**Kick-off: pneumatic rotary turning module for pick-and-place stations**

Our station builders need a compact air-driven module that swings a small gripper between two end positions. We expect to build 1,000 a year. Target cost is 180 euros, including sensors and air fittings.

**Performance**
- 180° swing, 0.3 N m at 6 bar. The swing must be adjustable down to 90° on the station.
- 180° in 0.18 s with a tool inertia of 0.2 kg cm². Heavier tools may go slower: 0.4 s at 1 kg cm², 0.6 s at 2.2 kg cm². Grippers weigh up to 0.25 kg.
- Each end position repeats within 0.15°.
- The output carries 350 N sideways at the middle of its key, or 220 N pressing inward along its axis, one at a time, at standstill.

**Size and mass**
- At most 165 mm long and 85 mm deep over sensors and fittings, without tubes and cables.
- At most 500 g complete.
- Tubes and cables leave on one side, because modules stand in rows.

**Interfaces, fixed by existing stations**
- Two mounting holes 48 mm apart, astride the output axis, taking M6 screws from below or M5 from above. Each has a 9 mm centring sleeve.
- Output: 12 mm h6 shaft standing 15 mm out of the body, key 4 × 4 × 10, centring bore 5 F8 × 5 deep.
- Air: M5 ports, 6 mm tube. Supply is 4 to 8 bar, filtered to 40 µm, dry or lightly oiled. The station has the valve and the dump valve.
- Both end positions are reported by our stock inductive switches: 8 × 8 × 59 mm with M8 plug, 1.5 mm sensing distance, 24 V DC.

**Environment**
- Indoors, 0 to 50 °C, greased for life.

Choice of processes and suppliers is open.

---

**1. What the brief demands of the mechanism**

Three cases size the module.
- Driving: 0.3 N m after friction at 6 bar.
- Standing load: 350 N at the key.
- Arrival: 0.2 kg cm² at 180° in 0.18 s turns at 17.5 rad/s and carries ½ × 2×10⁻⁵ × 17.5² = 3 mJ. The two heavier tools, at their slower times, carry the same 3 mJ, so one energy limit covers all three.

**2. One toothed piston and a pinion**

A vane on the shaft would be shorter, but it needs a moulded seal with sharp corners. That seal is a special part, while round piston seals are stock items, which suits the 180 euros. Two opposed pistons balance the pinion, but need a second bore and two more seals. I take one double-acting piston with round bought seals.

On a 6 mm pitch radius, a 10 mm bore gives 78.5 mm² × 0.6 MPa × 6 mm = 0.28 N m before friction, which is too little. A 12 mm bore gives 68 N and 0.41 N m, so about a quarter may go to friction. The stroke is π × 6 = 18.85 mm.

The pinion has 20 teeth of module 0.6, with a profile shift of 0.5 that thickens the tooth roots.

**3. Stop the far side of the pinion**

If the piston hit the end plates, the shaft would stay free by the mesh backlash: 0.08 mm at 6 mm radius is 0.76°, five times the allowed 0.15°. So the pinion drives a second rack the other way, and that rack meets two stop screws. The air then holds both meshes against the stop, and backlash drops out.

The stops are undamped. Two absorbers per module would spend budget on a 3 mJ blow that I leave to hardened teeth. I estimate 515 N at the teeth. That is 515/(6 × 0.6) = 143 MPa, or about 420 MPa at the roots with a form factor of 0.34. Piston, rack and shaft are therefore case-hardened 16MnCr5. Their fatigue limit at the notched root must still be set against this stress; if it falls short, the stops need absorbers. The price is that the throttles must be set to the load.

The M8 × 1 screws move the stop 9.5° a turn. From full swing they can go in 9.2 mm on the left and 3.6 mm on the right before the lock nut runs off the thread. That closes the swing to 57°. For smaller angles they change places with two plugs in the front cover and meet a lug on the rack.

**4. Fit everything around the mounting holes**

The M6 holes lie on the shaft's centreline, so cylinder and rack channel pass on either side of them. The cylinder axis is 10 mm behind the shaft and the channel floor 4.2 mm in front. This leaves 1.0 mm of wall to the cylinder and 1.2 mm to the channel.

The housing is 66 × 34 × 25 mm. The piston is 45.4 mm long; with its stroke it needs 64.3 mm, and 0.4 mm remains to the end plate at each end.

The housing is aluminium 6061-T6. About 33 cm³ of metal is left after machining. In steel that would add some 170 g and break the 500 g limit.

The pinion opens a window into the cylinder, and one seal must cross it at assembly. The bore is relieved on that side over 15.2 mm, with a 14° ramp at each end. In service the seal lips stay 1.7 mm outside the ramps.

**5. Carry the shaft in 25 mm of height**

Two ball bearings, 6801 in front and 6800 behind, stand 15.1 mm apart between centres. The 350 N acts 10.2 mm beyond the front one:
- front: 350 × 25.3/15.1 = 586 N
- rear: 350 × 10.2/15.1 = 236 N
- bending at the 11 mm neck: about 22 MPa

Inward thrust goes through circlip, disc and shim to the front bearing and its housing shoulder. A slotted nut at the rear takes out the play. One ring of each bearing is pressed and the other slides, so the nut drags no press fit through the balls. The pinion's room is not under pressure, so the shaft needs no seal.

**6. Sense the rack through the stop screw**

Switches laid in line with the screws would make the module about 127 + 2 × 59 = 245 mm long. Instead each screw carries a sprung pin. The arriving rack pushes it 2.5 mm, from 3.0 to 0.5 mm off a switch lying across the screw's end. Its 1.5 mm sensing distance holds for a full-size target; the reduction for the 2.9 mm pin must be worked out with its maker. The switch can then point to the back, beside the air fitting, and it follows its screw when the angle is changed.

**7. Processes for 1,000 a year**

- Housing, end plates and cover: milled from flat bar and anodised, with no casting tools to pay off. One end plate is symmetric and serves both ends.
- Cylinder: reamed and anodised 20 µm; this film, greased, is the running surface.
- Shaft, piston, rack: teeth cut, case-hardened, then ground where they run.
- Stop screws and lock nuts: turned from hexagon bar. Plugs, pins, bushes, ring, shaft nut and sleeves: turned from round bar. Pin springs: coiled from spring wire.
- Cover disc, spacer and tab washer: laser-cut, so a new blank needs no die.
- Sensor holder: die-cast zinc, then reamed and slit. Its shelf, gusset and screw pockets would take several milling set-ups. One casting, turned over for the left end, makes 2,000 a year from one die.

**8. Bought parts, air and cables**

Bearings, circlip, key, shims, two piston lip seals, two 13 × 1 O-rings, screws, clamp nuts, switches, and two swivel throttles that meter the exhaust. There is no wire inside. Tubes and cables start at the union nuts and M8 plugs, all facing the back.

**Assembly**

1. Fit the seals to the piston; slide it into the greased bore.
2. On the shaft, fit shoulder ring, front bearing, chosen shim, disc and circlip.
3. Lower the shaft into mesh with the piston central.
4. Press in the rear bearing by its outer ring; add shim, spacer, tab washer and nut. Set to 0.1 N m, back off to the next tab and push that tab into the slot.
5. Lay in the stop rack; fit cover and plugs.
6. Fit end plates with O-rings, then throttles.
7. Build the stop screws with pin, spring, bush and lock nut; screw them in and set the angle.
8. Clamp on holders with switches. Leak-test each side.
9. Add key and sleeves.

**Service**

Angle, speed and switches are set from outside. The piston seals come out with the piston, after the shaft and an end plate.

**Check against the brief**

| Target | Verdict |
|---|---|
| 180° swing, adjustable to 90° | met, 57 to 180° |
| 0.3 N m at 6 bar | to be tested; 0.41 before friction |
| Swing times | to be tested with throttles set |
| 0.25 kg gripper | met; 2.5 N is small beside 350 N |
| Repeat 0.15° | to be tested |
| 350 N sideways | to be tested; 586 N on the front bearing, to be held against its maker's static rating |
| 220 N inward | to be tested; thin bearings often allow only a quarter of their static rating in thrust, so the front one needs a rating of 880 N |
| 165 × 85 mm | met, 149 × 75 mm |
| 500 g | met, 420 g estimated |
| Tubes and cables on one side | met |
| Mounting, shaft, air and switch interfaces | met, except that switching on the small pin isn't shown; the M6 core must be drilled 5.1 mm for M5 screws to pass |
| 4 to 8 bar, 0 to 50 °C, grease for life | to be tested |
| 180 euros | not costed, and must be priced before release; served by bar stock, plain stops, shared end plates and standard bearings |

**Still open**

- An open throttle with a heavy tool exceeds 3 mJ and overloads the teeth. Absorbers or throttles locked against opening would prevent it; the station builders have yet to say whether setting by hand will do.
- The shaft turns freely when the air is dumped. I must ask them whether a gripper may swing loose; if not, a brake is needed.
- At full swing the right holder clears its throttle by only about 0.4 mm. If the summed tolerances close that gap, the holder's gusset must be cut back. With the screw further in, the holder must be turned 40° up.
- At its 10° droop the left switch's plug dips about 0.4 mm below the mounting face. On a wide station plate it must be turned up.
- The holder's zinc casting is unproven and needs a first run before release.

design.py (build123d, millimetres) builds the pieces and their assembly, and ends with product, the parts list, where each made piece names the folder of its shop programs. Its other words: bodies: what moves as one, the first standing still; joins: how the copies of a body hold; joints: a tree, each at 0 in the pose drawn; flexible: thin and springy; stops: copies that meet at the end of a range; couples: gears, screws, belts and cables; followers: pushed along until they touch; springs: their two ends; cables: drawn only; order: each copy with the way it comes from, and how far; show: about six seconds of the product at work; stands: false if it is held, hung or bolted down; mounted: what a wall, door or bench holds; set: formed after fitting; part_of: the larger machine; yearly: how many are made in a year; spec: the ratings, loads, sizes and flows of such a product; lead: screwed in along its way; drives: what moves each axis; tools: tool points with their payload; tolerances: datums, sizes and fits that matter, by piece. Part 1 of 2:

FILE: design.py
"""Pneumatic rack-and-pinion rotary module, size 12: 180 degrees, 0.3 N m at 6 bar.

A toothed piston turns the pinion shaft. The pinion drives a stop rack between two stop
screws, and a sprung pin in each screw tells a proximity switch that the rack has arrived.
"""
from math import acos, cos, pi, radians, sin, tan

from build123d import *

# Threads are drawn plain, at their major diameter

# Housing. Its origin is on the shaft's axis, in the mounting face.
LENGTH, HEIGHT = 66, 25
BACK, FRONT = 19, -15
MID = HEIGHT / 2  # height of piston, rack, ports and stop screws
EDGE, LEAD_SLOPE = 0.3, tan(radians(30))
MOUNT_PITCH, MOUNT_THREAD = 48, 6
MOUNT_CBORE, MOUNT_CBORE_DEPTH = 10.5, 6
SLEEVE_D, SLEEVE_PLAY, SLEEVE_BORE, SLEEVE_L, SLEEVE_SEAT = 9, 0.03, 6.5, 4, 2.1
BORE, BORE_Y, BORE_LEAD = 12, 10, 0.6
# One seal crosses the pinion's window on its way in. The bore is relieved on that side, so that the lip
# passes the window's edge freely, and a ramp closes it again; the wall that carries the piston stays whole.
RELIEF_D, RELIEF_SHIFT, RELIEF_L, RELIEF_RAMP = 12.3, 0.4, 15.2, 14
PINION_ROOM = 17
CHANNEL_W, CHANNEL_FLOOR = 8.6, -4.2
GUIDE_W, GUIDE_DEPTH = 11, 2.5
RECESS_D, RECESS_CHAMFER = 22, 0.4

# Ball bearings 6801 and 6800: bore, outside, and where the inner ring ends.
FRONT_BEARING, REAR_BEARING = (12, 21, 14.9), (10, 19, 12.9)
BEARING_W = 5
# Each has one ring pressed against a shoulder; the other slides, so that the nut drags no press fit through the balls.
BEARING_GRIP, BEARING_SLIP = 0.01, 0.01  # front journal m5, rear seat M6; front seat H7, rear journal g5
FRONT_SEAT_D, REAR_SEAT_D = FRONT_BEARING[1], REAR_BEARING[1] - BEARING_GRIP
DISC_D, DISC_T = 21.4, 0.8
SHIM_T, SHIM_RIM, WASHER_PLAY = 0.2, 2, 0.2  # a shim keeps each disc off its bearing's outer ring
FRONT_BEARING_TOP = HEIGHT - DISC_T - SHIM_T
FRONT_SEAT = FRONT_BEARING_TOP - BEARING_W
RECESS_FLOOR = FRONT_BEARING_TOP - 0.3

# The stack on the shaft's rear end, from the mounting face inward.
NUT_Z, NUT_D, NUT_T, NUT_CHAMFER = 0.5, 15.5, 2.4, 0.2
NUT_PITCH, NUT_SLOTS, NUT_SLOT_W, NUT_SLOT_R = 0.5, 4, 3, 7.4  # M10 x 0.5
TAB_T, TAB_RING_D, TAB_COUNT, TAB_W, TAB_R = 0.3, 12.8, 5, 2, 8.5
TAB_ROOT, TAB_BEND_R, TAB_K, TAB_RAISE = 6.5, 0.3, 0.38, 45  # the tabs come raised, so that a blade gets behind them
NUT_FACE_D = 12.6  # beyond this face the nut's back is coned, and clears the raised tabs
NUT_CONE = (NUT_D - NUT_FACE_D) / 2 * tan(radians(TAB_RAISE))
TAB_KEY_W, TAB_KEY_R, TAB_KEYWAY_W, TAB_KEYWAY_R = 2.6, 4.2, 3, 4
SPACER_D, SPACER_T = 18.4, 0.5
TAB_Z = NUT_Z + NUT_T
SPACER_Z = TAB_Z + TAB_T
SHIM_Z = SPACER_Z + SPACER_T
REAR_BEARING_Z = SHIM_Z + SHIM_T
REAR_SEAT = REAR_BEARING_Z + BEARING_W

# Gearing.
# The backlash lets the centres close by 0.11; at each end the air holds both meshes against the stop, so it drops out.
MODULE, TEETH, PRESSURE_ANGLE, SHIFT, BACKLASH = 0.6, 20, 20, 0.5, 0.08
PITCH_R, TOOTH_PITCH = MODULE * TEETH / 2, pi * MODULE
RACK_LINE = PITCH_R + SHIFT * MODULE  # from the shaft's axis to the reference line of each rack
TIP_R, ROOT_R = RACK_LINE + MODULE, RACK_LINE - 1.25 * MODULE
FACE_W = 6  # of piston and stop rack
CORNER_R = 0.5  # milled inside corners of piston and stop rack
SWING = 180
MM_PER_DEGREE = radians(PITCH_R)
STROKE = SWING * MM_PER_DEGREE

# Pinion shaft, in the housing's frame.
SHAFT_D, JOURNAL_D = FRONT_BEARING[0], REAR_BEARING[0]
SHAFT_TOP, SHAFT_CHAMFER, THREAD_CHAMFER = HEIGHT + 15, 0.4, 0.35
WASHER_BORE, DISC_BORE = JOURNAL_D + WASHER_PLAY, SHAFT_D + WASHER_PLAY
SETTING_ROOM = 0.3  # between the rear bearing and the pinion; shoulders, ring, pinion and bearing play take 0.23 of it at most
PINION_Z, PINION_TOP = REAR_SEAT + SETTING_ROOM, 15.8
THREAD_END = SPACER_Z + 0.3
NECK_D, NECK_TOP = 11, FRONT_SEAT - 0.4  # the hob runs out here
# The hob would cut into a collar, so the front bearing's shoulder is a ring that stands on the pinion's face.
SHOULDER_BORE, SHOULDER_D, SHOULDER_L = 12.05, 14.5, FRONT_SEAT - PINION_TOP
SHAFT_BORE, MOUTH_D, MOUTH_DEPTH = 4, 5, 5  # the mouth is 5 F8
CLIP_GROOVE_D, CLIP_GROOVE_W, CLIP_T = 11.5, 1.1, 1  # DIN 471, 12 x 1
CLIP_GROOVE_Z = HEIGHT + CLIP_T - CLIP_GROOVE_W  # the front shim is chosen to hold the circlip against the groove's outer wall
CLIP_ANGLE = 207
KEY_W, KEY_L, KEY_DEPTH, KEY_Z = 4, 10, 2.5, 31.7  # DIN 6885 A, 4 x 4 x 10
KEYWAY_W, KEYWAY_L = KEY_W - 0.02, KEY_L + 0.1  # P9

# Piston; lengths count from its middle.
PISTON_D, PISTON_END, RETAINER_D, RETAINER_CHAMFER = 11.95, 22.7, 9.6, 0.5
SEAL_GROOVE_D, SEAL_GROOVE_X, SEAL_GROOVE_W, SEAL_W = 7.5, 19.35, 2.15, 2
PISTON_FLAT, PISTON_GAPS = 15.8, 15
REBATE_END, REBATE_R, REBATE_Y = 17.9, 1.6, -0.2  # the rebate clears the rear bearing

# Stop rack; its origin is on the reference line.
RACK_L, RACK_GAPS = 36, 18
RACK_PLAY = 0.1  # in the width and in the depth of its guide
RACK_FLANGE_W, RACK_FLANGE_T = GUIDE_W - RACK_PLAY, GUIDE_DEPTH - RACK_PLAY
RACK_BACK = FRONT + RACK_LINE + RACK_PLAY / 2
LUG_L, LUG_H = 7.5, 11.5  # meets the stop screws when they sit in the cover
RACK_X = -1.5 * TOOTH_PITCH  # where the rack is timed, with the piston central

# End plates.
PLATE_T, PLATE_H, PLATE_FRONT, PLATE_BACK = 7, 24.5, -14.8, 18.5
SPIGOT_D, SPIGOT_H, SPIGOT_CUP_D, SPIGOT_CUP_DEPTH = 11.9, 1.5, 10, 1
ORING_BORE, ORING_CORD, ORING_DEPTH, ORING_GRIP = 13, 1, 0.75, 0.1  # squeezed 25%
ORING_GROOVE_D = ORING_BORE + 2 * ORING_CORD - ORING_GRIP  # the groove's outer wall holds the ring
PLATE_SCREWS = [(y, z) for y in (-6.5, 14.8) for z in (-8.5, 8.5)]
PLATE_CBORE, PLATE_CBORE_DEPTH, PLATE_SCREW_L, PLATE_TAP_DEPTH = 5.8, 3.5, 8, 5.5
PORT_THREAD = 5  # M5 air port
M3, M3_CORE, M3_CLEAR, TAP_ROOM = 3, 2.5, 3.4, 0.8

# Stop cover.
FLANGE_L, FLANGE_T, COVER_H = 69, 2.5, 24
BLOCK_L, COVER_DEPTH, COVER_CHAMFER, COVER_FILLET = 45, 14, 3, 1
COVER_SCREWS = [(x, z) for x in (-29, 29) for z in (-8, 8)]
COVER_SCREW_L, COVER_TAP_DEPTH = 6, 4.3
POCKET_L, POCKET_DEPTH, POCKET_R = 35, 12.6, 3.2
POCKET_MOUTH_L, POCKET_MOUTH_DEPTH = 40, 1  # clears the unground foot of the lug, past both ends of the stroke
PLUG_OUT = 8.5  # from the cover's seat to the plugs' axis
PLUG_HEAD_D, PLUG_HEAD_T, PLUG_HEAD_R, PLUG_COLLAR_D, PLUG_COLLAR_T = 11.5, 2.2, 0.8, 9, 0.8
PLUG_L, PLUG_NECK_D, PLUG_NECK_L, PLUG_SLOT_W, PLUG_SLOT_DEPTH = 5.5, 6.6, 1.6, 1.5, 1.2

# Stop screws, M8 x 1; lengths count from the tip. One turn is 9.5 degrees of swing.
# In the end plates they set 57 to 180 degrees; changed over with the cover's plugs, 0 to 180
STOP_Y, STOP_D, STOP_PITCH = -8.5, 8, 1
STOP_TIP_D, STOP_TIP_L = 6.5, 1.5
STOP_SHANK, STOP_RUNOUT = 25, 2
STOP_NECK_D, STOP_NECK_Z = 6.7, 23.9  # a round thread relief next to the hexagon
HEX_AF, HEX_L, LOCK_NUT_T = 10, 5, 4
STOP_COLLAR_D, STOP_COLLAR_T = 9, 0.3
STOP_SPIGOT_D, STOP_SPIGOT_L = 7.95, 6  # ends 3 from the sensor, beyond its release distance
HOLDER_SEAT = STOP_SHANK + HEX_L + STOP_COLLAR_T
STOP_L = HOLDER_SEAT + STOP_SPIGOT_L
PIN_BORE, SPRING_BORE, PIN_SEAT = 3.1, 4.7, 20
BUSH_D, BUSH_L, BUSH_PRESS = 5.5, 3, 0.02
PIN_D, PIN_PROUD, PIN_TRAVEL = 2.9, 2.5, 2.9
PIN_COLLAR_D, PIN_COLLAR_T, PIN_GUIDE_D = 4.4, 1.2, 3.4
SPRING_D, SPRING_WIRE, SPRING_COILS, SPRING_FREE = 4.4, 0.4, 10, 16  # 1.6 N at rest, 2.6 N pushed
BUSH_Z = STOP_L - BUSH_L
SPRING_Z = PIN_SEAT + PIN_COLLAR_T
SPRING_L = BUSH_Z - SPRING_Z

# Sensor holder: x along the stop screw, y along the sensor, z = 0 in the parting.
HOLDER_R, HOLDER_BORE, CLAMP_W, HOLDER_W = 6, 8, 9, 16
JAW_L, HOLDER_L, SHELF_T = 13, 28.5, 2
GUSSET_FOOT, GUSSET_TIP = 12, 8  # with its stop screw further in, the holder is clamped 40 degrees up, clear of the throttle
SLIT_Z, SLIT_W = 0.3, 1
CLAMP_AT, CLAMP_SCREW_L = (4.5, 8.5), 12
HEX_POCKET_AF, HEAD_POCKET_DEPTH, NUT_POCKET_DEPTH = 5.8, 1.8, 2.4
DRAFT = 2
EJECTOR_MARKS = [(13.5, 17.5, 4), (5.5, 16.3, 4), (7, 1.8, 3)]  # x, y, diameter
PANEL_AT, PANEL_SIZE = (12, 14.8), (5, 11)
SUNK_HEAD_D, SUNK_D, SENSOR_SCREW_L = 5.5, 5.8, 8  # ISO 2010 M3

# Proximity switch, 8 x 8 with an M8 plug; lengths count from its closed end.
SENSOR_W, SENSOR_SQUARE, SENSOR_L = 8, 41, 59
SENSOR_SPOT, SENSOR_HOLES, SENSOR_HOLE_IN = 5, (10, 30), 3.5
SENSOR_SCREWS = [(CLAMP_W + SENSOR_HOLE_IN, y - SENSOR_SPOT) for y in SENSOR_HOLES]

# Swivel throttle; z counts from the port's face, y from the bolt's axis.
SEAL_RING_T, BANJO_R, BANJO_T, BANJO_Z, BANJO_TOP = 0.8, 5.2, 9.2, 5.7, 10.8
THROTTLE_TOP, UNION_Y, UNION_L = 16.5, 12.5, 13
UNION_THREAD, UNION_THREAD_L = 8, 4.5  # M8 x 0.75

# Settings, as (left, right), in degrees.
HOLDER_DROOP = (10, 6)
THROTTLE_RISE = (9, 7)
STOP_TURN, LOCK_NUT_TURN = (37, 14), (31, 6)

UP = (Align.CENTER, Align.CENTER, Align.MIN)
DOWN = (Align.CENTER, Align.CENTER, Align.MAX)


def turned(points):
    """The half section of a round piece, from (radius, z) corners."""
    with BuildSketch(Plane.XZ) as section:
        Polygon(*points, align=None)
    return section.sketch


def ring_section(bore, outside, length, chamfer):
    """The half section of a ring with all four edges chamfered."""
    a, b, c = bore / 2, outside / 2, chamfer
    return turned([(a + c, 0), (b - c, 0), (b, c), (b, length - c), (b - c, length), (a + c, length), (a, length - c), (a, c)])


def hexagon(af, z, length):
    """A hexagon with its corners chamfered at 30 degrees on both faces."""
    land, rim, top = af / 2 - 0.1, 0.6 * af, z + length
    drop = (rim - land) * LEAD_SLOPE
    with BuildPart() as part:
        with BuildSketch(Plane.XY.offset(z)):
            RegularPolygon(af / 2, 6, major_radius=False)
        extrude(amount=length)
        revolve(turned([(0, z), (land, z), (rim, z + drop), (rim, top - drop), (land, top), (0, top)]), Axis.Z, mode=Mode.INTERSECT)
    return part.part


def pinion_gaps():
    """The spaces between the pinion's involute teeth; a tooth points along +x."""
    base = PITCH_R * cos(radians(PRESSURE_ANGLE))
    width = TOOTH_PITCH / 2 + BACKLASH - 2 * SHIFT * MODULE * tan(radians(PRESSURE_ANGLE))

    def involute(r):
        return tan(acos(base / r)) - acos(base / r)

    def flank(r, side):
        half = width / 2 / PITCH_R + involute(max(r, base)) - involute(PITCH_R)
        return r * cos(half), side * r * sin(half)

    radii = [base + (TIP_R + 0.1 - base) * k / 4 for k in range(5)]
    with BuildSketch() as gap:
        with BuildLine():
            for side in (-1, 1):
                Spline(*[flank(r, side) for r in radii])
            Polyline(flank(base, -1), flank(ROOT_R, -1), flank(ROOT_R, 1), flank(base, 1))
            Line(flank(radii[-1], -1), flank(radii[-1], 1))
        make_face()
    with BuildSketch(Plane.XY.offset(PINION_Z)) as gaps:
        with PolarLocations(0, TEETH, start_angle=180 / TEETH):
            add(gap.sketch)
    return gaps.sketch


def rack_gaps(count, pitch_y, way):
    """The spaces between rack teeth that point along way * y, centred on x = 0."""
    slope = tan(radians(PRESSURE_ANGLE))
    levels = (-1.25 * MODULE, 1.1 * MODULE)
    right = [(TOOTH_PITCH / 4 + h * slope, pitch_y + way * h) for h in levels]
    corners = right + [(-x, y) for x, y in reversed(right)]
    with BuildSketch() as gaps:
        with GridLocations(TOOTH_PITCH, 0, count, 1):
            Polygon(*corners[::way], align=None)
    return gaps.sketch


def make_housing():
    with BuildPart() as part:
        with Locations((0, (BACK + FRONT) / 2, 0)):
            Box(LENGTH, BACK - FRONT, HEIGHT, align=UP)
        chamfer(part.edges().filter_by(Axis.X), EDGE)
        # Bearing seats, and the room of the pinion between their shoulders
        rear, front, room, recess = REAR_SEAT_D / 2, FRONT_SEAT_D / 2, PINION_ROOM / 2, RECESS_D / 2
        revolve(turned([(0, 0), (rear + EDGE, 0), (rear, EDGE), (rear, REAR_SEAT), (room, REAR_SEAT), (room, FRONT_SEAT),
                        (front, FRONT_SEAT), (front, RECESS_FLOOR - EDGE), (front + EDGE * LEAD_SLOPE, RECESS_FLOOR),
                        (recess, RECESS_FLOOR), (recess, HEIGHT - RECESS_CHAMFER), (recess + RECESS_CHAMFER, HEIGHT), (0, HEIGHT)]), Axis.Z, mode=Mode.SUBTRACT)
        # Mounting holes: M6 from below, or M5 screws from above
        with Locations(Plane.XY.offset(HEIGHT)), GridLocations(MOUNT_PITCH, 0, 2, 1):
            CounterBoreHole(MOUNT_THREAD / 2, MOUNT_CBORE / 2, MOUNT_CBORE_DEPTH)
            with Locations((0, 0, -MOUNT_CBORE_DEPTH)):
                Cone(MOUNT_THREAD / 2, MOUNT_THREAD / 2 + EDGE, EDGE, align=DOWN, mode=Mode.SUBTRACT)
        with GridLocations(MOUNT_PITCH, 0, 2, 1):
            Cylinder(SLEEVE_D / 2, SLEEVE_SEAT, align=UP, mode=Mode.SUBTRACT)
            Cone(SLEEVE_D / 2 + EDGE, SLEEVE_D / 2, EDGE, align=UP, mode=Mode.SUBTRACT)
        # Cylinder bore with a 30 degree lead-in at each end, and its relief with a ramp at each end
        cylinder = [(LENGTH / 2 - BORE_LEAD, BORE / 2), (LENGTH / 2, BORE / 2 + BORE_LEAD * LEAD_SLOPE), (LENGTH / 2, 0)]
        drop = 2 * RELIEF_SHIFT
        ramp_end = RELIEF_L / 2 + drop / tan(radians(RELIEF_RAMP))
        relief = [(RELIEF_L / 2, RELIEF_D / 2), (ramp_end, RELIEF_D / 2 - drop), (ramp_end, 0)]
        for y, half in ((BORE_Y, cylinder), (BORE_Y - RELIEF_SHIFT, relief)):
            with BuildSketch(Plane(origin=(0, y, MID))):
                Polygon(*[(-x, r) for x, r in reversed(half)], *half, align=None)
            revolve(axis=Axis((0, y, MID), (1, 0, 0)), mode=Mode.SUBTRACT)
        # T-shaped channel of the stop rack
        with Locations((0, FRONT, MID)):
            Box(LENGTH, CHANNEL_FLOOR - FRONT, CHANNEL_W, align=(Align.CENTER, Align.MIN, Align.CENTER), mode=Mode.SUBTRACT)
            Box(LENGTH, GUIDE_DEPTH, GUIDE_W, align=(Align.CENTER, Align.MIN, Align.CENTER), mode=Mode.SUBTRACT)
        # M3 holes for the end plates and the cover
        for side in (-1, 1):
            with Locations(*[Plane((side * LENGTH / 2, y, MID + z), z_dir=(side, 0, 0)) for y, z in PLATE_SCREWS]):
                Cylinder(M3 / 2, PLATE_TAP_DEPTH, align=DOWN, mode=Mode.SUBTRACT)
                Cylinder(M3_CORE / 2, PLATE_TAP_DEPTH + TAP_ROOM, align=DOWN, mode=Mode.SUBTRACT)
        with Locations(*[Plane((x, FRONT, MID + z), z_dir=(0, -1, 0)) for x, z in COVER_SCREWS]):
            Cylinder(M3 / 2, COVER_TAP_DEPTH, align=DOWN, mode=Mode.SUBTRACT)
            Cylinder(M3_CORE / 2, COVER_TAP_DEPTH + TAP_ROOM, align=DOWN, mode=Mode.SUBTRACT)
    return part.part


def make_end_plate():
    """Seats on x = 0. It is symmetric about z = 0, so one piece serves both ends."""
    with BuildPart() as part:
        with BuildSketch(Plane.YZ) as outline:
            with Locations(((PLATE_FRONT + PLATE_BACK) / 2, 0)):
                Rectangle(PLATE_BACK - PLATE_FRONT, PLATE_H)
            chamfer(outline.vertices(), EDGE)
        extrude(amount=PLATE_T)
        # Groove of the O-ring
        with BuildSketch(Plane.YZ):
            with Locations((BORE_Y, 0)):
                Circle(ORING_GROOVE_D / 2)
                Circle(SPIGOT_D / 2, mode=Mode.SUBTRACT)
        extrude(amount=ORING_DEPTH, mode=Mode.SUBTRACT)
        # Spigot: pilot in the cylinder, inner wall of the O-ring's groove, and cup for the piston's nose
        with BuildSketch(Plane.YZ):
            with Locations((BORE_Y, 0)):
                Circle(SPIGOT_D / 2)
        extrude(amount=-SPIGOT_H)
        chamfer(part.edges().group_by(Axis.X)[0], EDGE)
        with Locations(Plane((-SPIGOT_H, BORE_Y, 0), z_dir=(-1, 0, 0))):
            CounterBoreHole(PORT_THREAD / 2, SPIGOT_CUP_D / 2, SPIGOT_CUP_DEPTH)
        with Locations(Plane.YZ.offset(PLATE_T)):
            with Locations((STOP_Y, 0)):
                Hole(STOP_D / 2)
            with Locations(*PLATE_SCREWS):
                CounterBoreHole(M3_CLEAR / 2, PLATE_CBORE / 2, PLATE_CBORE_DEPTH)
    return part.part


def make_stop_cover():
    """Seats on y = 0, and stands out toward -y."""
    with BuildPart() as part:
        with BuildSketch() as plan:
            Rectangle(FLANGE_L, FLANGE_T, align=(Align.CENTER, Align.MAX))
            Rectangle(BLOCK_L, COVER_DEPTH, align=(Align.CENTER, Align.MAX))
            fillet([v for v in plan.vertices() if abs(v.X) < FLANGE_L / 2 - 1 and abs(v.Y + FLANGE_T) < 0.01], COVER_FILLET)
        extrude(amount=COVER_H / 2, both=True)
        chamfer(part.edges().filter_by(Axis.X).group_by(Axis.Y)[0], COVER_CHAMFER)
        # Pocket for the rack's lug
        with BuildSketch(Plane.XZ):
            RectangleRounded(POCKET_L, CHANNEL_W, POCKET_R)
        extrude(amount=POCKET_DEPTH, mode=Mode.SUBTRACT)
        with BuildSketch(Plane.XZ):
            RectangleRounded(POCKET_MOUTH_L, CHANNEL_W, POCKET_R)
        extrude(amount=POCKET_MOUTH_DEPTH, mode=Mode.SUBTRACT)
        # M8 x 1 in both ends
        with Locations(Plane((BLOCK_L / 2, -PLUG_OUT, 0), z_dir=(1, 0, 0))):
            Hole(STOP_D / 2)
        with Locations(Plane.XZ.offset(FLANGE_T)), Locations(*COVER_SCREWS):
            Hole(M3_CLEAR / 2)
    return part.part


def make_cover_plug():
    """Bears on z = 0, with its thread toward -z."""
    r, neck, collar, head = STOP_D / 2, PLUG_NECK_D / 2, PLUG_COLLAR_D / 2, PLUG_HEAD_D / 2
    top = PLUG_COLLAR_T + PLUG_HEAD_T
    with BuildPart() as part:
        revolve(turned([(0, -PLUG_L), (neck, -PLUG_L), (r, r - neck - PLUG_L), (r, -PLUG_NECK_L), (neck, -PLUG_NECK_L), (neck, 0),
                        (collar, 0), (collar, PLUG_COLLAR_T), (head - EDGE, PLUG_COLLAR_T), (head, PLUG_COLLAR_T + EDGE), (head, top), (0, top)]), Axis.Z)
        fillet(part.edges().group_by(Axis.Z)[-1], PLUG_HEAD_R)
        with Locations((0, 0, top)):
            Box(PLUG_HEAD_D + 1, PLUG_SLOT_W, PLUG_SLOT_DEPTH, align=DOWN, mode=Mode.SUBTRACT)
    return part.part


def make_pinion_shaft():
    r, journal, groove, c = SHAFT_D / 2, JOURNAL_D / 2, CLIP_GROOVE_D / 2, SHAFT_CHAMFER
    grip, slip = BEARING_GRIP / 2, BEARING_SLIP / 2
    with BuildPart() as part:
        revolve(turned([(SHAFT_BORE / 2, NUT_Z), (journal - THREAD_CHAMFER, NUT_Z), (journal, NUT_Z + THREAD_CHAMFER),
                        (journal, THREAD_END), (journal - slip, THREAD_END), (journal - slip, PINION_Z),
                        (TIP_R - EDGE, PINION_Z), (TIP_R, PINION_Z + EDGE), (TIP_R, PINION_TOP), (NECK_D / 2, PINION_TOP), (NECK_D / 2, NECK_TOP), (r + grip, NECK_TOP),
                        (r + grip, CLIP_GROOVE_Z), (groove, CLIP_GROOVE_Z), (groove, HEIGHT + CLIP_T), (r, HEIGHT + CLIP_T),
                        (r, SHAFT_TOP - c), (r - c, SHAFT_TOP), (MOUTH_D / 2 + c, SHAFT_TOP), (MOUTH_D / 2, SHAFT_TOP - c),
                        (MOUTH_D / 2, SHAFT_TOP - MOUTH_DEPTH), (SHAFT_BORE / 2, SHAFT_TOP - MOUTH_DEPTH)]), Axis.Z)
        extrude(pinion_gaps(), amount=PINION_TOP - PINION_Z, dir=(0, 0, 1), mode=Mode.SUBTRACT)
        # Keyways: DIN 6885 for the output flange, and a short one for the tab washer
        with BuildSketch(Plane.YZ.offset(r)):
            with Locations((0, KEY_Z)):
                SlotOverall(KEYWAY_L, KEYWAY_W, rotation=90)
        extrude(amount=-KEY_DEPTH, mode=Mode.SUBTRACT)
        with BuildSketch(Plane.YZ.offset(journal)):
            SlotCenterToCenter(2 * TAB_Z, TAB_KEYWAY_W, rotation=90)
        extrude(amount=TAB_KEYWAY_R - journal, mode=Mode.SUBTRACT)
    return part.part


def make_shoulder_ring():
    """The front bearing is pressed against it; the start of the journal centres it."""
    with BuildPart() as part:
        add(make_washer(SHOULDER_BORE, SHOULDER_D, SHOULDER_L))
        chamfer(part.edges().filter_by(GeomType.CIRCLE).sort_by(SortBy.RADIUS)[-2:], EDGE)
    return part.part


def make_piston():
    """Lies along x, with its teeth toward -y."""
    r, groove, retainer = PISTON_D / 2, SEAL_GROOVE_D / 2, RETAINER_D / 2
    end = [(SEAL_GROOVE_X - EDGE, r), (SEAL_GROOVE_X, r - EDGE), (SEAL_GROOVE_X, groove), (SEAL_GROOVE_X + SEAL_GROOVE_W, groove),
           (SEAL_GROOVE_X + SEAL_GROOVE_W, retainer), (PISTON_END - RETAINER_CHAMFER, retainer),
           (PISTON_END, retainer - RETAINER_CHAMFER), (PISTON_END, 0)]
    pitch_y = RACK_LINE - BORE_Y
    with BuildPart() as part:
        with BuildSketch():
            Polygon(*[(-x, y) for x, y in reversed(end)], *end, align=None)
        revolve(axis=Axis.X)
        # A flat down to the tips of the teeth, and a rebate on each side of them
        with BuildSketch():
            with Locations((0, pitch_y - MODULE)):
                RectangleRounded(2 * PISTON_FLAT, r, CORNER_R, align=(Align.CENTER, Align.MAX))
        extrude(amount=r, both=True, mode=Mode.SUBTRACT)
        with BuildPart(mode=Mode.SUBTRACT) as rebates:
            with BuildSketch(Plane.XZ.offset(-REBATE_Y)):
                with GridLocations(0, FACE_W + r, 1, 2):
                    RectangleRounded(2 * REBATE_END, r, REBATE_R)
            extrude(amount=r)
            fillet(rebates.edges().group_by(Axis.Y)[-1], CORNER_R)
        extrude(rack_gaps(PISTON_GAPS, pitch_y, -1), amount=r, both=True, mode=Mode.SUBTRACT)
    return part.part


def make_stop_rack():
    """Lies along x, with its teeth toward +y."""
    behind = (Align.CENTER, Align.MIN, Align.CENTER)
    with BuildPart() as part:
        with Locations((0, RACK_BACK, 0)):
            Box(RACK_L, RACK_FLANGE_T, RACK_FLANGE_W, align=behind)
            Box(RACK_L, MODULE - RACK_BACK, FACE_W, align=behind)
        with Locations((0, RACK_BACK - LUG_H, 0)):
            Box(LUG_L, LUG_H, FACE_W, align=behind)
        roots = part.edges().filter_by_position(Axis.Y, RACK_BACK - 0.1, RACK_BACK + RACK_FLANGE_T + 0.1)
        fillet([e for e in roots if abs(e.center().X) < RACK_L / 2 - 1 and abs(e.center().Z) < FACE_W / 2 + 0.1], CORNER_R)
        # The back slides on the cover: its leading edges are chamfered
        chamfer([e for e in part.edges().filter_by(Axis.Z) if abs(e.center().X) > RACK_L / 2 - 0.1 and e.center().Y < RACK_BACK + 0.1], EDGE)
        extrude(rack_gaps(RACK_GAPS, 0, 1), amount=FACE_W, both=True, mode=Mode.SUBTRACT)
    return part.part


def make_washer(bore, outside, thickness):
    with BuildPart() as part:
        with BuildSketch():
            Circle(outside / 2)
            Circle(bore / 2, mode=Mode.SUBTRACT)
        extrude(amount=thickness)
    return part.part


def make_cover_disc():
    """Shields the front bearing, and turns with the shaft."""
    return make_washer(DISC_BORE, DISC_D, DISC_T)


def make_spacer():
    return make_washer(WASHER_BORE, SPACER_D, SPACER_T)


def tab_bend(angle):
    """The flat length that a tab's bend takes."""
    return radians(angle) * (TAB_BEND_R + TAB_K * TAB_T)


def bent_tab(angle):
    """A tab on +x, bent toward the nut."""
    hinge = Axis((TAB_ROOT, 0, -TAB_BEND_R), (0, 1, 0))
    with BuildPart() as part:
        with BuildSketch(Plane.YZ.offset(TAB_ROOT)):
            Rectangle(TAB_W, TAB_T, align=(Align.CENTER, Align.MIN))
        root = part.pending_faces[0]
        revolve(axis=hinge, revolution_arc=angle)
        extrude(root.rotate(hinge, angle), amount=TAB_R - TAB_ROOT - tab_bend(angle))
    return part.part


def tab_washer(first_tab):
    """All tabs are raised; the one on +x stands at the given angle."""
    with BuildPart() as part:
        with BuildSketch():
            Circle(TAB_RING_D / 2)
            with PolarLocations(0, TAB_COUNT):
                Rectangle(TAB_ROOT, TAB_W, align=(Align.MIN, Align.CENTER))
            Circle(WASHER_BORE / 2, mode=Mode.SUBTRACT)
            with Locations((TAB_KEY_R, 0)):
                Rectangle(WASHER_BORE / 2 - TAB_KEY_R, TAB_KEY_W, align=(Align.MIN, Align.CENTER))
        extrude(amount=TAB_T)
        for k in range(TAB_COUNT):
            add(bent_tab(TAB_RAISE if k else first_tab), rotation=(0, 0, 360 * k / TAB_COUNT))
    return part.part


def make_tab_washer():
    """One tab is pushed upright, into a slot of the nut, once the bearings are set."""
    return tab_washer(90)


def make_shaft_nut():
    with BuildPart() as part:
        revolve(ring_section(JOURNAL_D, NUT_D, NUT_T, NUT_CHAMFER), Axis.Z)
        revolve(turned([(NUT_FACE_D / 2, NUT_T), (NUT_D / 2, NUT_T - NUT_CONE), (NUT_D / 2, NUT_T)]), Axis.Z, mode=Mode.SUBTRACT)
        with BuildSketch():
            with PolarLocations(NUT_SLOT_R + 1, NUT_SLOTS):
                SlotCenterToCenter(2, NUT_SLOT_W)
        extrude(amount=NUT_T, mode=Mode.SUBTRACT)
    return part.part


def make_centring_sleeve():
    with BuildPart() as part:
        revolve(ring_section(SLEEVE_BORE, SLEEVE_D - SLEEVE_PLAY, SLEEVE_L, EDGE), Axis.Z)
    return part.part


def make_stop_screw():
    """Its tip is at z = 0."""
    r, tip, spigot, collar = STOP_D / 2, STOP_TIP_D / 2, STOP_SPIGOT_D / 2, STOP_COLLAR_D / 2
    with BuildPart() as part:
        revolve(turned([(0, 0), (tip - EDGE, 0), (tip, EDGE), (tip, STOP_TIP_L), (r, STOP_TIP_L + r - tip), (r, STOP_SHANK + HEX_L),
                        (collar, STOP_SHANK + HEX_L), (collar, HOLDER_SEAT), (spigot, HOLDER_SEAT), (spigot, STOP_L - EDGE),
                        (spigot - EDGE, STOP_L), (0, STOP_L)]), Axis.Z)
        add(hexagon(HEX_AF, STOP_SHANK, HEX_L))
        with Locations((0, 0, STOP_NECK_Z)):
            Torus((STOP_NECK_D + STOP_RUNOUT) / 2, STOP_RUNOUT / 2, mode=Mode.SUBTRACT)
        # Bores for the pin, its spring and the bush
        revolve(turned([(0, 0), (PIN_BORE / 2, 0), (PIN_BORE / 2, PIN_SEAT), (SPRING_BORE / 2, PIN_SEAT), (SPRING_BORE / 2, BUSH_Z),
                        (BUSH_D / 2, BUSH_Z), (BUSH_D / 2, STOP_L), (0, STOP_L)]), Axis.Z, mode=Mode.SUBTRACT)
    return part.part


def make_nut(af, thread, thickness):
    with BuildPart() as part:
        add(hexagon(af, 0, thickness))
        Hole(thread / 2)
    return part.part


def make_lock_nut():
    return make_nut(HEX_AF, STOP_D, LOCK_NUT_T)


def make_sensing_pin():
    """In the stop screw's frame, at rest: the collar on its seat, the tip proud of the screw."""
    r, collar, guide, shoulder = PIN_D / 2, PIN_COLLAR_D / 2, PIN_GUIDE_D / 2, BUSH_Z - PIN_TRAVEL
    with BuildPart() as part:
        revolve(turned([(0, -PIN_PROUD), (r - EDGE, -PIN_PROUD), (r, EDGE - PIN_PROUD), (r, PIN_SEAT), (collar, PIN_SEAT), (collar, SPRING_Z),
                        (guide, SPRING_Z), (guide, shoulder), (r, shoulder), (r, STOP_L - EDGE), (r - EDGE, STOP_L), (0, STOP_L)]), Axis.Z)
    return part.part


def make_pin_spring():
    return make_washer(SPRING_D - 2 * SPRING_WIRE, SPRING_D, SPRING_L)


def make_pin_bush():
    bore, r = PIN_BORE / 2, (BUSH_D + BUSH_PRESS) / 2
    with BuildPart() as part:
        revolve(turned([(bore, 0), (r - EDGE, 0), (r, EDGE), (r, BUSH_L - EDGE), (r - EDGE, BUSH_L), (bore, BUSH_L)]), Axis.Z)
    return part.part


def holder_plan():
    """The holder's outline in the parting, before its nose is rounded."""
    with BuildSketch() as plan:
        Polygon((0, -HOLDER_R - 1), (HOLDER_W, -HOLDER_R - 1), (HOLDER_W, HOLDER_L), (GUSSET_TIP, HOLDER_L), (0, GUSSET_FOOT), align=None)
    return plan.sketch


def sensor_seat():
    """The room over the shelf, where the sensor lies."""
    shelf, top = SHELF_T - HOLDER_R, HOLDER_R + 1
    with BuildPart() as part:
        with BuildSketch(Plane.XZ) as section:
            Polygon((CLAMP_W, shelf), (HOLDER_W + 1, shelf), (HOLDER_W + 1, top), (CLAMP_W - (top - shelf) * tan(radians(DRAFT)), top), align=None)
            fillet(section.vertices().sort_by_distance((CLAMP_W, shelf, 0))[0], 0.4)
        extrude(amount=HOLDER_L + 1, both=True)
    return part.part


def holder_back():
    """The drafted half that carries the shelf and the gusset."""
    with BuildPart() as part:
        extrude(holder_plan(), amount=HOLDER_R, taper=DRAFT)
        mirror(about=Plane.XY, mode=Mode.REPLACE)
    return part.part


def hexagon_pocket(depth):
    """Drafted, with its mouth on z = 0."""
    with BuildPart() as part:
        with BuildSketch():
            RegularPolygon(HEX_POCKET_AF / 2 + depth * tan(radians(2 * DRAFT)), 6, major_radius=False, rotation=90)
        extrude(amount=depth, taper=2 * DRAFT)
    return part.part


def holder_casting():
    """The sensor holder without its bore and slit."""
    slope = tan(radians(DRAFT))
    with BuildPart() as part:
        add(holder_back())
        with BuildSketch():
            with Locations((0, JAW_L)):
                Rectangle(HOLDER_W, JAW_L + HOLDER_R + 1, align=(Align.MIN, Align.MAX))
            add(holder_plan(), mode=Mode.INTERSECT)
        extrude(amount=HOLDER_R, taper=DRAFT)
        # Round nose about the stop screw
        with BuildSketch(Plane.YZ):
            Circle(HOLDER_R)
            Rectangle(HOLDER_L + 1, 2 * HOLDER_R, align=(Align.MIN, Align.CENTER))
        extrude(amount=HOLDER_W, mode=Mode.INTERSECT)
        add(sensor_seat(), mode=Mode.SUBTRACT)
        # Clamp screw: a hexagon pocket on each side, and a cored hole between them
        for side, depth in ((1, NUT_POCKET_DEPTH), (-1, HEAD_POCKET_DEPTH)):
            with Locations(Plane((*CLAMP_AT, side * HOLDER_R), x_dir=(1, 0, 0), z_dir=(0, 0, -side))):
                add(hexagon_pocket(depth), mode=Mode.SUBTRACT)
            with Locations(Plane((*CLAMP_AT, 0), z_dir=(0, 0, side))):
                Cone(M3_CLEAR / 2 - 0.1, M3_CLEAR / 2 - 0.1 + 1.5 * HOLDER_R * slope, HOLDER_R, align=UP, mode=Mode.SUBTRACT)
        # Countersunk holes for the sensor's screws
        with Locations(*[Plane((x, y, -HOLDER_R), z_dir=(0, 0, -1)) for x, y in SENSOR_SCREWS]):
            CounterSinkHole(M3_CLEAR / 2, SUNK_D / 2, SHELF_T, counter_sink_angle=90)
        # Type panel and ejector marks on the back
        with Locations((*PANEL_AT, -HOLDER_R)):
            Box(*PANEL_SIZE, 0.1, align=UP, mode=Mode.SUBTRACT)
        for x, y, d in EJECTOR_MARKS:
            with Locations((x, y, -HOLDER_R)):
                Cylinder(d / 2, 0.15, align=UP, mode=Mode.SUBTRACT)
    return part.part


def make_sensor_holder():
    with BuildPart() as part:
        add(holder_casting())
        with BuildSketch(Plane.YZ):
            Circle(HOLDER_BORE / 2)
            with Locations((0, SLIT_Z)):
                Rectangle(JAW_L + 1, SLIT_W, align=Align.MIN)
        extrude(amount=CLAMP_W, mode=Mode.SUBTRACT)
    return part.part


# Bought parts


def make_inner_ring(bearing):
    return make_washer(bearing[0], bearing[2], BEARING_W)


def make_outer_ring(bearing):
    """With its balls and shields."""
    with BuildPart() as part:
        add(make_washer(bearing[2] + 0.4, bearing[1], BEARING_W))
        chamfer(part.edges().filter_by(GeomType.CIRCLE).sort_by(SortBy.RADIUS)[-2:], EDGE)
    return part.part


def make_shim(shaft):
    return make_washer(shaft + 0.05, shaft + SHIM_RIM, SHIM_T)


def make_circlip():
    """DIN 471, 12 x 1, with its gap on +x."""
    with BuildPart() as part:
        with BuildSketch() as ring:
            Circle(9.1)
            Polygon((0, 0), (12, -12 * tan(radians(37))), (12, 12 * tan(radians(37))), align=None, mode=Mode.INTERSECT)
            with Locations((-0.4, 0)):
                Circle(7.15)
            fillet(ring.vertices().filter_by(lambda v: abs(v.Y) > 1), 0.9)
            Circle(CLIP_GROOVE_D / 2, mode=Mode.SUBTRACT)
            Polygon((0, 0), (12, -2), (12, 2), align=None, mode=Mode.SUBTRACT)
            with PolarLocations(7.45, 2, start_angle=-25, angular_range=100):
                Circle(0.85, mode=Mode.SUBTRACT)
        extrude(amount=CLIP_T)
    return part.part


def make_key():
    with BuildPart() as part:
        with BuildSketch(Plane.YZ):
            SlotOverall(KEY_L, KEY_W, rotation=90)
        extrude(amount=KEY_W)
        chamfer(part.faces().filter_by(Axis.X).edges(), 0.2)
    return part.part


def make_piston_seal():
    """A lip ring as moulded; its lips point to +z, toward the air."""
    a, b = SEAL_GROOVE_D / 2, BORE / 2
    with BuildPart() as part:
        revolve(turned([(a, 0), (b - 0.15, 0), (b + 0.25, SEAL_W - 0.4), (b - 0.3, SEAL_W), ((a + b) / 2, SEAL_W - 0.8),
                        (a + 0.4, SEAL_W), (a - 0.15, SEAL_W - 0.4)]), Axis.Z)
    return part.part


def make_o_ring():
    with BuildPart() as part:
        Torus((ORING_BORE + ORING_CORD) / 2, ORING_CORD / 2)
    return part.part


def m3_shank(length):
    return [(0, -length), (1.15, -length), (M3 / 2, 0.35 - length)]


def make_cap_screw(length):
    """ISO 4762, M3."""
    with BuildPart() as part:
        revolve(turned([*m3_shank(length), (M3 / 2, 0), (2.75, 0), (2.75, 2.7), (2.5, 3), (0, 3)]), Axis.Z)
        with BuildSketch(Plane.XY.offset(3)):
            RegularPolygon(1.25, 6, major_radius=False)
        extrude(amount=-1.65, mode=Mode.SUBTRACT)
    return part.part


def make_clamp_screw():
    """ISO 7045, M3."""
    with BuildPart() as part:
        revolve(turned([*m3_shank(CLAMP_SCREW_L), (M3 / 2, 0), (2.8, 0), (2.8, 2.4), (0, 2.4)]), Axis.Z)
        fillet(part.edges().group_by(Axis.Z)[-1], 1.3)
        with BuildSketch(Plane.XZ, Plane.YZ):
            Polygon((-1.5, 2.4), (-0.5, 0.7), (0.5, 0.7), (1.5, 2.4), align=None)
        extrude(amount=0.35, both=True, mode=Mode.SUBTRACT)
    return part.part


def make_sensor_screw():
    """ISO 2010, M3: slotted, raised countersunk; z = 0 is the top of the head's rim."""
    r, rim = SUNK_HEAD_D / 2, (SUNK_D - SUNK_HEAD_D) / 2
    with BuildPart() as part:
        with BuildSketch(Plane.XZ):
            with BuildLine():
                Polyline((0, 0.7), *m3_shank(SENSOR_SCREW_L), (M3 / 2, M3 / 2 - r - rim), (r, -rim), (r, 0))
                RadiusArc((0, 0.7), (r, 0), 5.75)
            make_face()
        revolve(axis=Axis.Z)
        with Locations((0, 0, 0.7)):
            Box(SUNK_D, 0.8, 1.2, align=DOWN, mode=Mode.SUBTRACT)
    return part.part


def make_sensor():
    """Lies along +y; its active spot looks toward -x."""
    r = SENSOR_W / 2
    with BuildPart() as part:
        with BuildSketch(Plane.XZ):
            RectangleRounded(SENSOR_W, SENSOR_W, 0.5)
        extrude(amount=-SENSOR_SQUARE - 1)
        # Round neck, and the M8 x 1 plug with its three pins
        outline = [(r + 2, 0), (r + 2, SENSOR_SQUARE - 1), (r - 0.05, SENSOR_SQUARE + 0.5), (r - 0.05, 48.5), (3.4, 49), (3.4, 50), (r, 50.6),
                   (r, 53.4), (3.5, 54), (3.5, 54.6), (r - 0.2, 55), (r - 0.2, 57.6), (3.2, SENSOR_L), (2.7, SENSOR_L), (2.7, 53), (0, 53), (0, 0)]
        with Locations((0, SENSOR_SQUARE, 0)):
            Box(SENSOR_W, SENSOR_L - SENSOR_SQUARE, SENSOR_W, align=(Align.CENTER, Align.MIN, Align.CENTER))
        with BuildSketch():
            Polygon(*outline, align=None)
        revolve(axis=Axis.Y, mode=Mode.INTERSECT)
        with BuildSketch(Plane.XZ.offset(-53)):
            with PolarLocations(1.7, 3, angular_range=270):
                Circle(0.5)
        extrude(amount=-5)
        with Locations(*[(SENSOR_HOLE_IN - r, y, r) for y in SENSOR_HOLES]):
            CounterSinkHole(M3 / 2, M3_CLEAR / 2, counter_sink_angle=90)
        with Locations(*[Plane((SENSOR_HOLE_IN - r, y, -r), z_dir=(0, 0, -1)) for y in SENSOR_HOLES]):
            CounterSinkHole(M3 / 2, M3_CLEAR / 2, counter_sink_angle=90)
        with Locations(Plane((-r, SENSOR_SPOT, 0), z_dir=(-1, 0, 0))):
            Hole(3, 0.1)
    return part.part


def make_throttle_body():
    """The banjo: it swivels on the hollow bolt, and its nipple takes a 6 x 4 tube."""
    with BuildPart() as part:
        with BuildSketch(Plane.YZ):
            with Locations((0, BANJO_Z)):
                Circle(BANJO_R)
        extrude(amount=BANJO_T / 2, both=True)
        fillet(part.edges().filter_by(GeomType.CIRCLE), 0.4)
        with Locations((0, 0, SEAL_RING_T)):
            Cylinder(4.1, BANJO_TOP - SEAL_RING_T, align=UP)
            Box(20, 20, BANJO_TOP - SEAL_RING_T, align=UP, mode=Mode.INTERSECT)
        with BuildSketch(Plane.XY.offset(BANJO_Z)):
            Polygon((0, 0), (3.5, 0), (3.5, 10.4), (4, 10.9), (4, 17), (2.2, 17), (2.2, 21), (1.8, 22), (0, 22), align=None)
        revolve(axis=Axis((0, 0, BANJO_Z), (0, 1, 0)))
        with BuildSketch(Plane.XZ):
            with Locations((0, BANJO_Z)):
                Circle(1.4)
        extrude(amount=-22, mode=Mode.SUBTRACT)
        Hole(PORT_THREAD / 2)
        with Locations((0, 0, BANJO_Z)):
            Cylinder(3.1, 4, mode=Mode.SUBTRACT)
    return part.part


def make_throttle_bolt():
    r = PORT_THREAD / 2
    with BuildPart() as part:
        revolve(turned([(0, -4), (r - 0.4, -4), (r, -3.6), (r, BANJO_TOP), (3.9, BANJO_TOP), (3.9, 11.6), (3.15, 12.2),
                        (3.15, THROTTLE_TOP - EDGE), (3.15 - EDGE, THROTTLE_TOP), (0, THROTTLE_TOP)]), Axis.Z)
        add(hexagon(7, 11.6, 2.9))
        with Locations((0, 0, -4)):
            Cylinder(1.25, BANJO_Z + 5.5, align=UP, mode=Mode.SUBTRACT)
        with Locations((0, 0, BANJO_Z)):
            Cylinder(1.1, PORT_THREAD + 1, rotation=(90, 0, 0), mode=Mode.SUBTRACT)
        with Locations((0, 0, THROTTLE_TOP)):
            Hole(2, 0.8)
            Box(3.8, 0.7, 1.8, align=DOWN, mode=Mode.SUBTRACT)
    return part.part


def make_union_nut():
    with BuildPart() as part:
        add(hexagon(HEX_AF, 0, UNION_L))
        revolve(turned([(4, 0), (6, 0), (6, 2.6), (5.3, 3.2), (5.3, UNION_L - 0.8), (4.5, UNION_L), (3.05, UNION_L), (3.05, 7), (4, 6)]), Axis.Z, mode=Mode.INTERSECT)
    return part.part


# Places. Each end has a frame whose +x points outward: the left one is the right one turned over.
SIDES = (0, 1)
MODULE_AT = Pos(0, 0, SLEEVE_L - SLEEVE_SEAT)  # it stands on its centring sleeves
AXIS_Z = MODULE_AT.position.Z + MID
OUTWARD = (-1, 1)
TURN_OVER = (Rot(0, 180, 0), Rot(0, 0, 0))
Z_TO_X = Rot(0, 90, 0)
PLATE_OUT = LENGTH / 2 + PLATE_T
TIP_X = [RACK_X + way * (RACK_L + STROKE) / 2 for way in OUTWARD]


def end_frame(side, x, y, angle=0):
    return Pos(x, y, AXIS_Z) * Rot(angle, 0, 0) * TURN_OVER[side]

PLATE_AT = [end_frame(s, OUTWARD[s] * LENGTH / 2, 0) for s in SIDES]
STOP_AT = [end_frame(s, TIP_X[s], STOP_Y, STOP_TURN[s] + 30) * Z_TO_X for s in SIDES]
LOCK_NUT_AT = [end_frame(s, OUTWARD[s] * PLATE_OUT, STOP_Y, LOCK_NUT_TURN[s] + 30) * Z_TO_X for s in SIDES]
HOLDER_AT = [end_frame(s, TIP_X[s] + OUTWARD[s] * HOLDER_SEAT, STOP_Y, -HOLDER_DROOP[s]) for s in SIDES]
THROTTLE_AT = [end_frame(s, OUTWARD[s] * PLATE_OUT, BORE_Y, THROTTLE_RISE[s]) * Z_TO_X for s in SIDES]
COVER_AT = Pos(0, FRONT, AXIS_Z)

if __name__ == "__main__":
    end_plate, plug, sleeve = make_end_plate(), make_cover_plug(), make_centring_sleeve()
    plate_screw, cover_screw = make_cap_screw(PLATE_SCREW_L), make_cap_screw(COVER_SCREW_L)
    seal, o_ring = make_piston_seal(), make_o_ring()
    stop_screw, lock_nut, pin, spring, bush = make_stop_screw(), make_lock_nut(), make_sensing_pin(), make_pin_spring(), make_pin_bush()
    holder, sensor, sensor_screw = make_sensor_holder(), make_sensor(), make_sensor_screw()
    clamp_screw, clamp_nut = make_clamp_screw(), make_nut(5.5, M3, 2.4)
    banjo, bolt, union_nut, seal_ring = make_throttle_body(), make_throttle_bolt(), make_union_nut(), make_washer(PORT_THREAD, 8, SEAL_RING_T)
    assembly = Compound(children=[
        MODULE_AT * make_housing(),  # Housing-1
        *[MODULE_AT * Pos(way * MOUNT_PITCH / 2, 0, SLEEVE_SEAT - SLEEVE_L) * sleeve for way in OUTWARD],  # Centring sleeve
        MODULE_AT * make_pinion_shaft(),  # Pinion shaft-1
        MODULE_AT * Pos(0, 0, PINION_TOP) * make_shoulder_ring(),  # Shoulder ring-1
        MODULE_AT * Pos(0, 0, FRONT_SEAT) * make_inner_ring(FRONT_BEARING),  # Front bearing inner ring-1
        MODULE_AT * Pos(0, 0, FRONT_SEAT) * make_outer_ring(FRONT_BEARING),  # Front bearing outer ring-1
        MODULE_AT * Pos(0, 0, FRONT_BEARING_TOP) * make_shim(SHAFT_D),  # Front shim-1
        MODULE_AT * Pos(0, 0, HEIGHT - DISC_T) * make_cover_disc(),  # Cover disc-1
        MODULE_AT * Pos(0, 0, HEIGHT) * Rot(0, 0, CLIP_ANGLE) * make_circlip(),  # Circlip-1
        MODULE_AT * Pos(SHAFT_D / 2 - KEY_DEPTH, 0, KEY_Z) * make_key(),  # Key-1
        MODULE_AT * Pos(0, 0, REAR_BEARING_Z) * make_inner_ring(REAR_BEARING),  # Rear bearing inner ring-1
        MODULE_AT * Pos(0, 0, REAR_BEARING_Z) * make_outer_ring(REAR_BEARING),  # Rear bearing outer ring-1
        MODULE_AT * Pos(0, 0, SHIM_Z) * make_shim(JOURNAL_D),  # Rear shim-1
        MODULE_AT * Pos(0, 0, SPACER_Z) * make_spacer(),  # Spacer-1
        MODULE_AT * Pos(0, 0, TAB_Z) * make_tab_washer(),  # Tab washer-1
        MODULE_AT * Pos(0, 0, NUT_Z) * make_shaft_nut(),  # Shaft nut-1
        Pos(0, BORE_Y, AXIS_Z) * make_piston(),  # Piston-1
        *[end_frame(s, OUTWARD[s] * SEAL_GROOVE_X, BORE_Y) * Z_TO_X * seal for s in SIDES],  # Piston seal
        Pos(RACK_X, -RACK_LINE, AXIS_Z) * make_stop_rack(),  # Stop rack-1
        COVER_AT * make_stop_cover(),  # Stop cover-1
        *[COVER_AT * Pos(x, -FLANGE_T, z) * Rot(90, 0, 0) * cover_screw for x, z in COVER_SCREWS],  # Cover screw
        *[end_frame(s, OUTWARD[s] * BLOCK_L / 2, FRONT - PLUG_OUT) * Z_TO_X * plug for s in SIDES],  # Cover plug
        *[at * end_plate for at in PLATE_AT],  # End plate
        *[at * Pos(ORING_DEPTH / 2, BORE_Y, 0) * Z_TO_X * o_ring for at in PLATE_AT],  # O-ring
        *[at * Pos(PLATE_T - PLATE_CBORE_DEPTH, y, z) * Z_TO_X * plate_screw for at in PLATE_AT for y, z in PLATE_SCREWS],  # End plate screw
        *[at * banjo for at in THROTTLE_AT],  # Throttle body
        *[at * bolt for at in THROTTLE_AT],  # Throttle bolt
        *[at * seal_ring for at in THROTTLE_AT],  # Throttle sealing ring
        *[at * Pos(0, UNION_Y, BANJO_Z) * Rot(-90, 0, 0) * Rot(0, 0, 30) * union_nut for at in THROTTLE_AT],  # Throttle union nut
        *[at * stop_screw for at in STOP_AT],  # Stop screw
        *[at * lock_nut for at in LOCK_NUT_AT],  # Lock nut
        *[at * pin for at in STOP_AT],  # Sensing pin
        *[at * Pos(0, 0, SPRING_Z) * spring for at in STOP_AT],  # Pin spring
        *[at * Pos(0, 0, BUSH_Z) * bush for at in STOP_AT],  # Pin bush
        *[at * holder for at in HOLDER_AT],  # Sensor holder
        *[at * Pos(*CLAMP_AT, HEAD_POCKET_DEPTH - HOLDER_R) * Rot(180, 0, 0) * clamp_screw for at in HOLDER_AT],  # Clamp screw
        *[at * Pos(*CLAMP_AT, HOLDER_R - NUT_POCKET_DEPTH) * Rot(0, 0, 90) * clamp_nut for at in HOLDER_AT],  # Clamp nut
        *[at * Pos(CLAMP_W + SENSOR_W / 2, -SENSOR_SPOT, 0) * sensor for at in HOLDER_AT],  # Proximity sensor
        *[at * Pos(x, y, -HOLDER_R) * Rot(180, 0, 0) * Rot(0, 0, 25) * sensor_screw for at in HOLDER_AT for x, y in SENSOR_SCREWS],  # Sensor screw
    ])


def thread(male, d, pitch, start, end):
    return {"male": male, "d": d, "pitch": pitch, "from": list(start), "to": list(end)}


def copies(name, *numbers):
    return [f"{name}-{n}" for n in numbers]


def on_stop_screw(side, z):
    return [TIP_X[side] + OUTWARD[side] * z, STOP_Y, AXIS_Z]


def tube_mouth(side):
    return list((THROTTLE_AT[side] * Pos(0, UNION_Y + UNION_L - 4, BANJO_Z)).position)


def end_steps(side):
    """End plate, throttle, stop screw and sensor of one end."""
    n, out, name = side + 1, [OUTWARD[side], 0, 0], SIDE_NAMES[side]
    nut_side = HOLDER_AT[side].z_axis.direction
    return [
        {"group": f"{name} end plate", "steps": [{"put": [f"End plate-{n}"]}, {"put": [f"O-ring-{n}"], "from": [-OUTWARD[side], 0, 0], "travel": 5}]},
        {"put": [f"@{name} end plate"], "from": out, "travel": 10},
        {"put": copies("End plate screw", *range(4 * side + 1, 4 * side + 5)), "from": out, "travel": 15},
        {"put": [f"Throttle {part}-{n}" for part in ("body", "bolt", "sealing ring", "union nut")], "from": out, "travel": 10},
        {"group": f"{name} stop screw", "steps": [
            {"put": [f"Stop screw-{n}"]},
            {"put": [f"Sensing pin-{n}"], "from": out, "travel": 42},
            {"put": [f"Pin spring-{n}"], "from": out, "travel": 20},
            {"put": [f"Pin bush-{n}"], "from": out, "travel": 6},
            {"put": [f"Lock nut-{n}"], "from": [-OUTWARD[side], 0, 0], "travel": 25}]},
        {"put": [f"@{name} stop screw"], "from": out, "travel": 22},
        {"group": f"{name} sensor", "steps": [
            {"put": [f"Sensor holder-{n}"]},
            {"put": [f"Clamp nut-{n}"], "from": list(nut_side), "travel": 6},
            {"put": [f"Clamp screw-{n}"], "from": list(-nut_side), "travel": 16},
            {"put": [f"Proximity sensor-{n}"], "from": list(nut_side), "travel": 14},
            {"put": copies("Sensor screw", 2 * n - 1, 2 * n), "from": list(-nut_side), "travel": 12}]},
        {"put": [f"@{name} sensor"], "from": out, "travel": 12},
    ]


SIDE_NAMES = ("left", "right")
THROTTLE = "one-way flow control valve, swivel banjo M5 to 6 mm tube, exhaust throttling, 10 bar"
SHAFT_END = [0, 0, MODULE_AT.position.Z + SHAFT_TOP]
X, Y, Z = [1, 0, 0], [0, 1, 0], [0, 0, 1]
FROM_FRONT, FROM_BELOW = [0, -1, 0], [0, 0, -1]
GENERAL = "ISO 2768-mK"
ORING_R, RACK_STRIP = (ORING_BORE + ORING_CORD) / 2, (CHANNEL_W + RACK_FLANGE_W) / 4

product = {
    "name": "Pneumatic rotary module",
    "yearly": 1000,
    "part_of": "pick-and-place station",
    "pieces": {
        "Housing": {"folder": "housing", "material": "aluminium 6061-T6", "finish": "red anodised"},
        "End plate": {"folder": "end_plate", "material": "aluminium 6061-T6", "finish": "anodised aluminium"},
        "Stop cover": {"folder": "stop_cover", "material": "aluminium 6061-T6", "finish": "anodised aluminium"},
        "Cover plug": {"folder": "cover_plug", "material": "free-cutting steel 11SMnPb30", "finish": "zinc steel",
                       "threads": [thread(True, STOP_D, STOP_PITCH, (0, 0, -PLUG_NECK_L), (0, 0, -PLUG_L))]},
        "Pinion shaft": {"folder": "pinion_shaft", "material": "case-hardening steel 16MnCr5", "finish": "blackened steel",
                         "threads": [thread(True, JOURNAL_D, NUT_PITCH, (0, 0, NUT_Z), (0, 0, THREAD_END))]},
        "Shoulder ring": {"folder": "shoulder_ring", "material": "free-cutting steel 11SMnPb30", "finish": "blackened steel"},
        "Piston": {"folder": "piston", "material": "case-hardening steel 16MnCr5", "finish": "steel"},
        "Stop rack": {"folder": "stop_rack", "material": "case-hardening steel 16MnCr5", "finish": "steel"},
        "Cover disc": {"folder": "cover_disc", "material": "steel DC01", "finish": "blackened steel"},
        "Spacer": {"folder": "spacer", "material": "steel DC01", "finish": "blackened steel"},
        "Tab washer": {"folder": "tab_washer", "material": "steel DC01", "finish": "steel", "set": True},
        "Shaft nut": {"folder": "shaft_nut", "material": "free-cutting steel 11SMnPb30", "finish": "blackened steel",
                      "threads": [thread(False, JOURNAL_D, NUT_PITCH, (0, 0, 0), (0, 0, NUT_T))]},
        "Centring sleeve": {"folder": "centring_sleeve", "material": "free-cutting steel 11SMnPb30", "finish": "blackened steel"},
        "Stop screw": {"folder": "stop_screw", "material": "case-hardening steel 16MnCr5", "finish": "nickel",
                       "threads": [thread(True, STOP_D, STOP_PITCH, (0, 0, STOP_TIP_L), (0, 0, STOP_SHANK - STOP_RUNOUT))]},
        "Lock nut": {"folder": "lock_nut", "material": "free-cutting steel 11SMnPb30", "finish": "nickel",
                     "threads": [thread(False, STOP_D, STOP_PITCH, (0, 0, 0), (0, 0, LOCK_NUT_T))]},
        "Sensing pin": {"folder": "sensing_pin", "material": "free-cutting steel 11SMnPb30", "finish": "blackened steel"},
        "Pin spring": {"folder": "pin_spring", "material": "spring steel", "finish": "steel"},
        "Pin bush": {"folder": "pin_bush", "material": "phosphor bronze", "finish": "bronze"},
        "Sensor holder": {"folder": "sensor_holder", "material": "zinc", "finish": "nickel"},
        # Each bearing's balls, cage and shields are drawn as part of its outer ring
        "Front bearing inner ring": {"bought": "BEARING 6801"},
        "Front bearing outer ring": {"bought": "BEARING 6801"},
        "Rear bearing inner ring": {"bought": "BEARING 6800"},
        "Rear bearing outer ring": {"bought": "BEARING 6800"},
        "Circlip": {"bought": "circlip DIN 471 12 x 1", "material": "spring steel", "finish": "blackened steel", "grams": 0.5, "flexible": True},
        "Key": {"bought": "parallel key DIN 6885 A 4 x 4 x 10", "material": "steel C45", "finish": "steel", "grams": 1.1},
        "Front shim": {"bought": "shim ring 12 x 14 x 0.2", "material": "spring steel", "finish": "steel", "grams": 0.06},
        "Rear shim": {"bought": "shim ring 10 x 12 x 0.2", "material": "spring steel", "finish": "steel", "grams": 0.05},
        "Piston seal": {"bought": "pneumatic piston lip seal 12 x 7.5 x 2, NBR 80", "material": "rubber NBR", "finish": "black rubber", "grams": 0.2},
        "O-ring": {"bought": "ORING 13x1", "material": "rubber NBR"},
        "Cover screw": {"bought": f"ISO4762 M3x{COVER_SCREW_L}", "finish": "zinc steel"},
        "End plate screw": {"bought": f"ISO4762 M3x{PLATE_SCREW_L}", "finish": "zinc steel"},
        "Clamp screw": {"bought": f"ISO7045 M3x{CLAMP_SCREW_L}", "finish": "zinc steel"},
        "Clamp nut": {"bought": "ISO4032 M3", "finish": "zinc steel"},
        "Sensor screw": {"bought": f"slotted raised countersunk screw ISO 2010 M3 x {SENSOR_SCREW_L}", "material": "steel", "finish": "zinc steel", "grams": 0.5,
                         "threads": [thread(True, M3, 0.5, (0, 0, -1.4), (0, 0, -SENSOR_SCREW_L))]},
        "Proximity sensor": {"bought": "inductive proximity sensor 8 x 8 x 59, PNP NO, Sn 1.5 mm, 10-30 V DC 200 mA, M8 plug", "material": "brass", "finish": "nickel", "grams": 17,
                             "threads": [thread(False, M3, 0.5, (SENSOR_HOLE_IN - SENSOR_W / 2, y, -SENSOR_W / 2), (SENSOR_HOLE_IN - SENSOR_W / 2, y, SENSOR_W / 2)) for y in SENSOR_HOLES]},
        "Throttle body": {"bought": THROTTLE, "material": "brass", "finish": "nickel", "grams": 8,
                          "threads": [thread(True, UNION_THREAD, 0.75, (0, UNION_Y - 1.5, BANJO_Z), (0, UNION_Y + UNION_THREAD_L, BANJO_Z))]},
        "Throttle bolt": {"bought": THROTTLE, "material": "brass", "finish": "nickel", "grams": 4,
                          "threads": [thread(True, PORT_THREAD, 0.8, (0, 0, 0), (0, 0, -4))]},
        "Throttle sealing ring": {"bought": THROTTLE, "material": "PA6", "finish": "white plastic", "grams": 0.1},
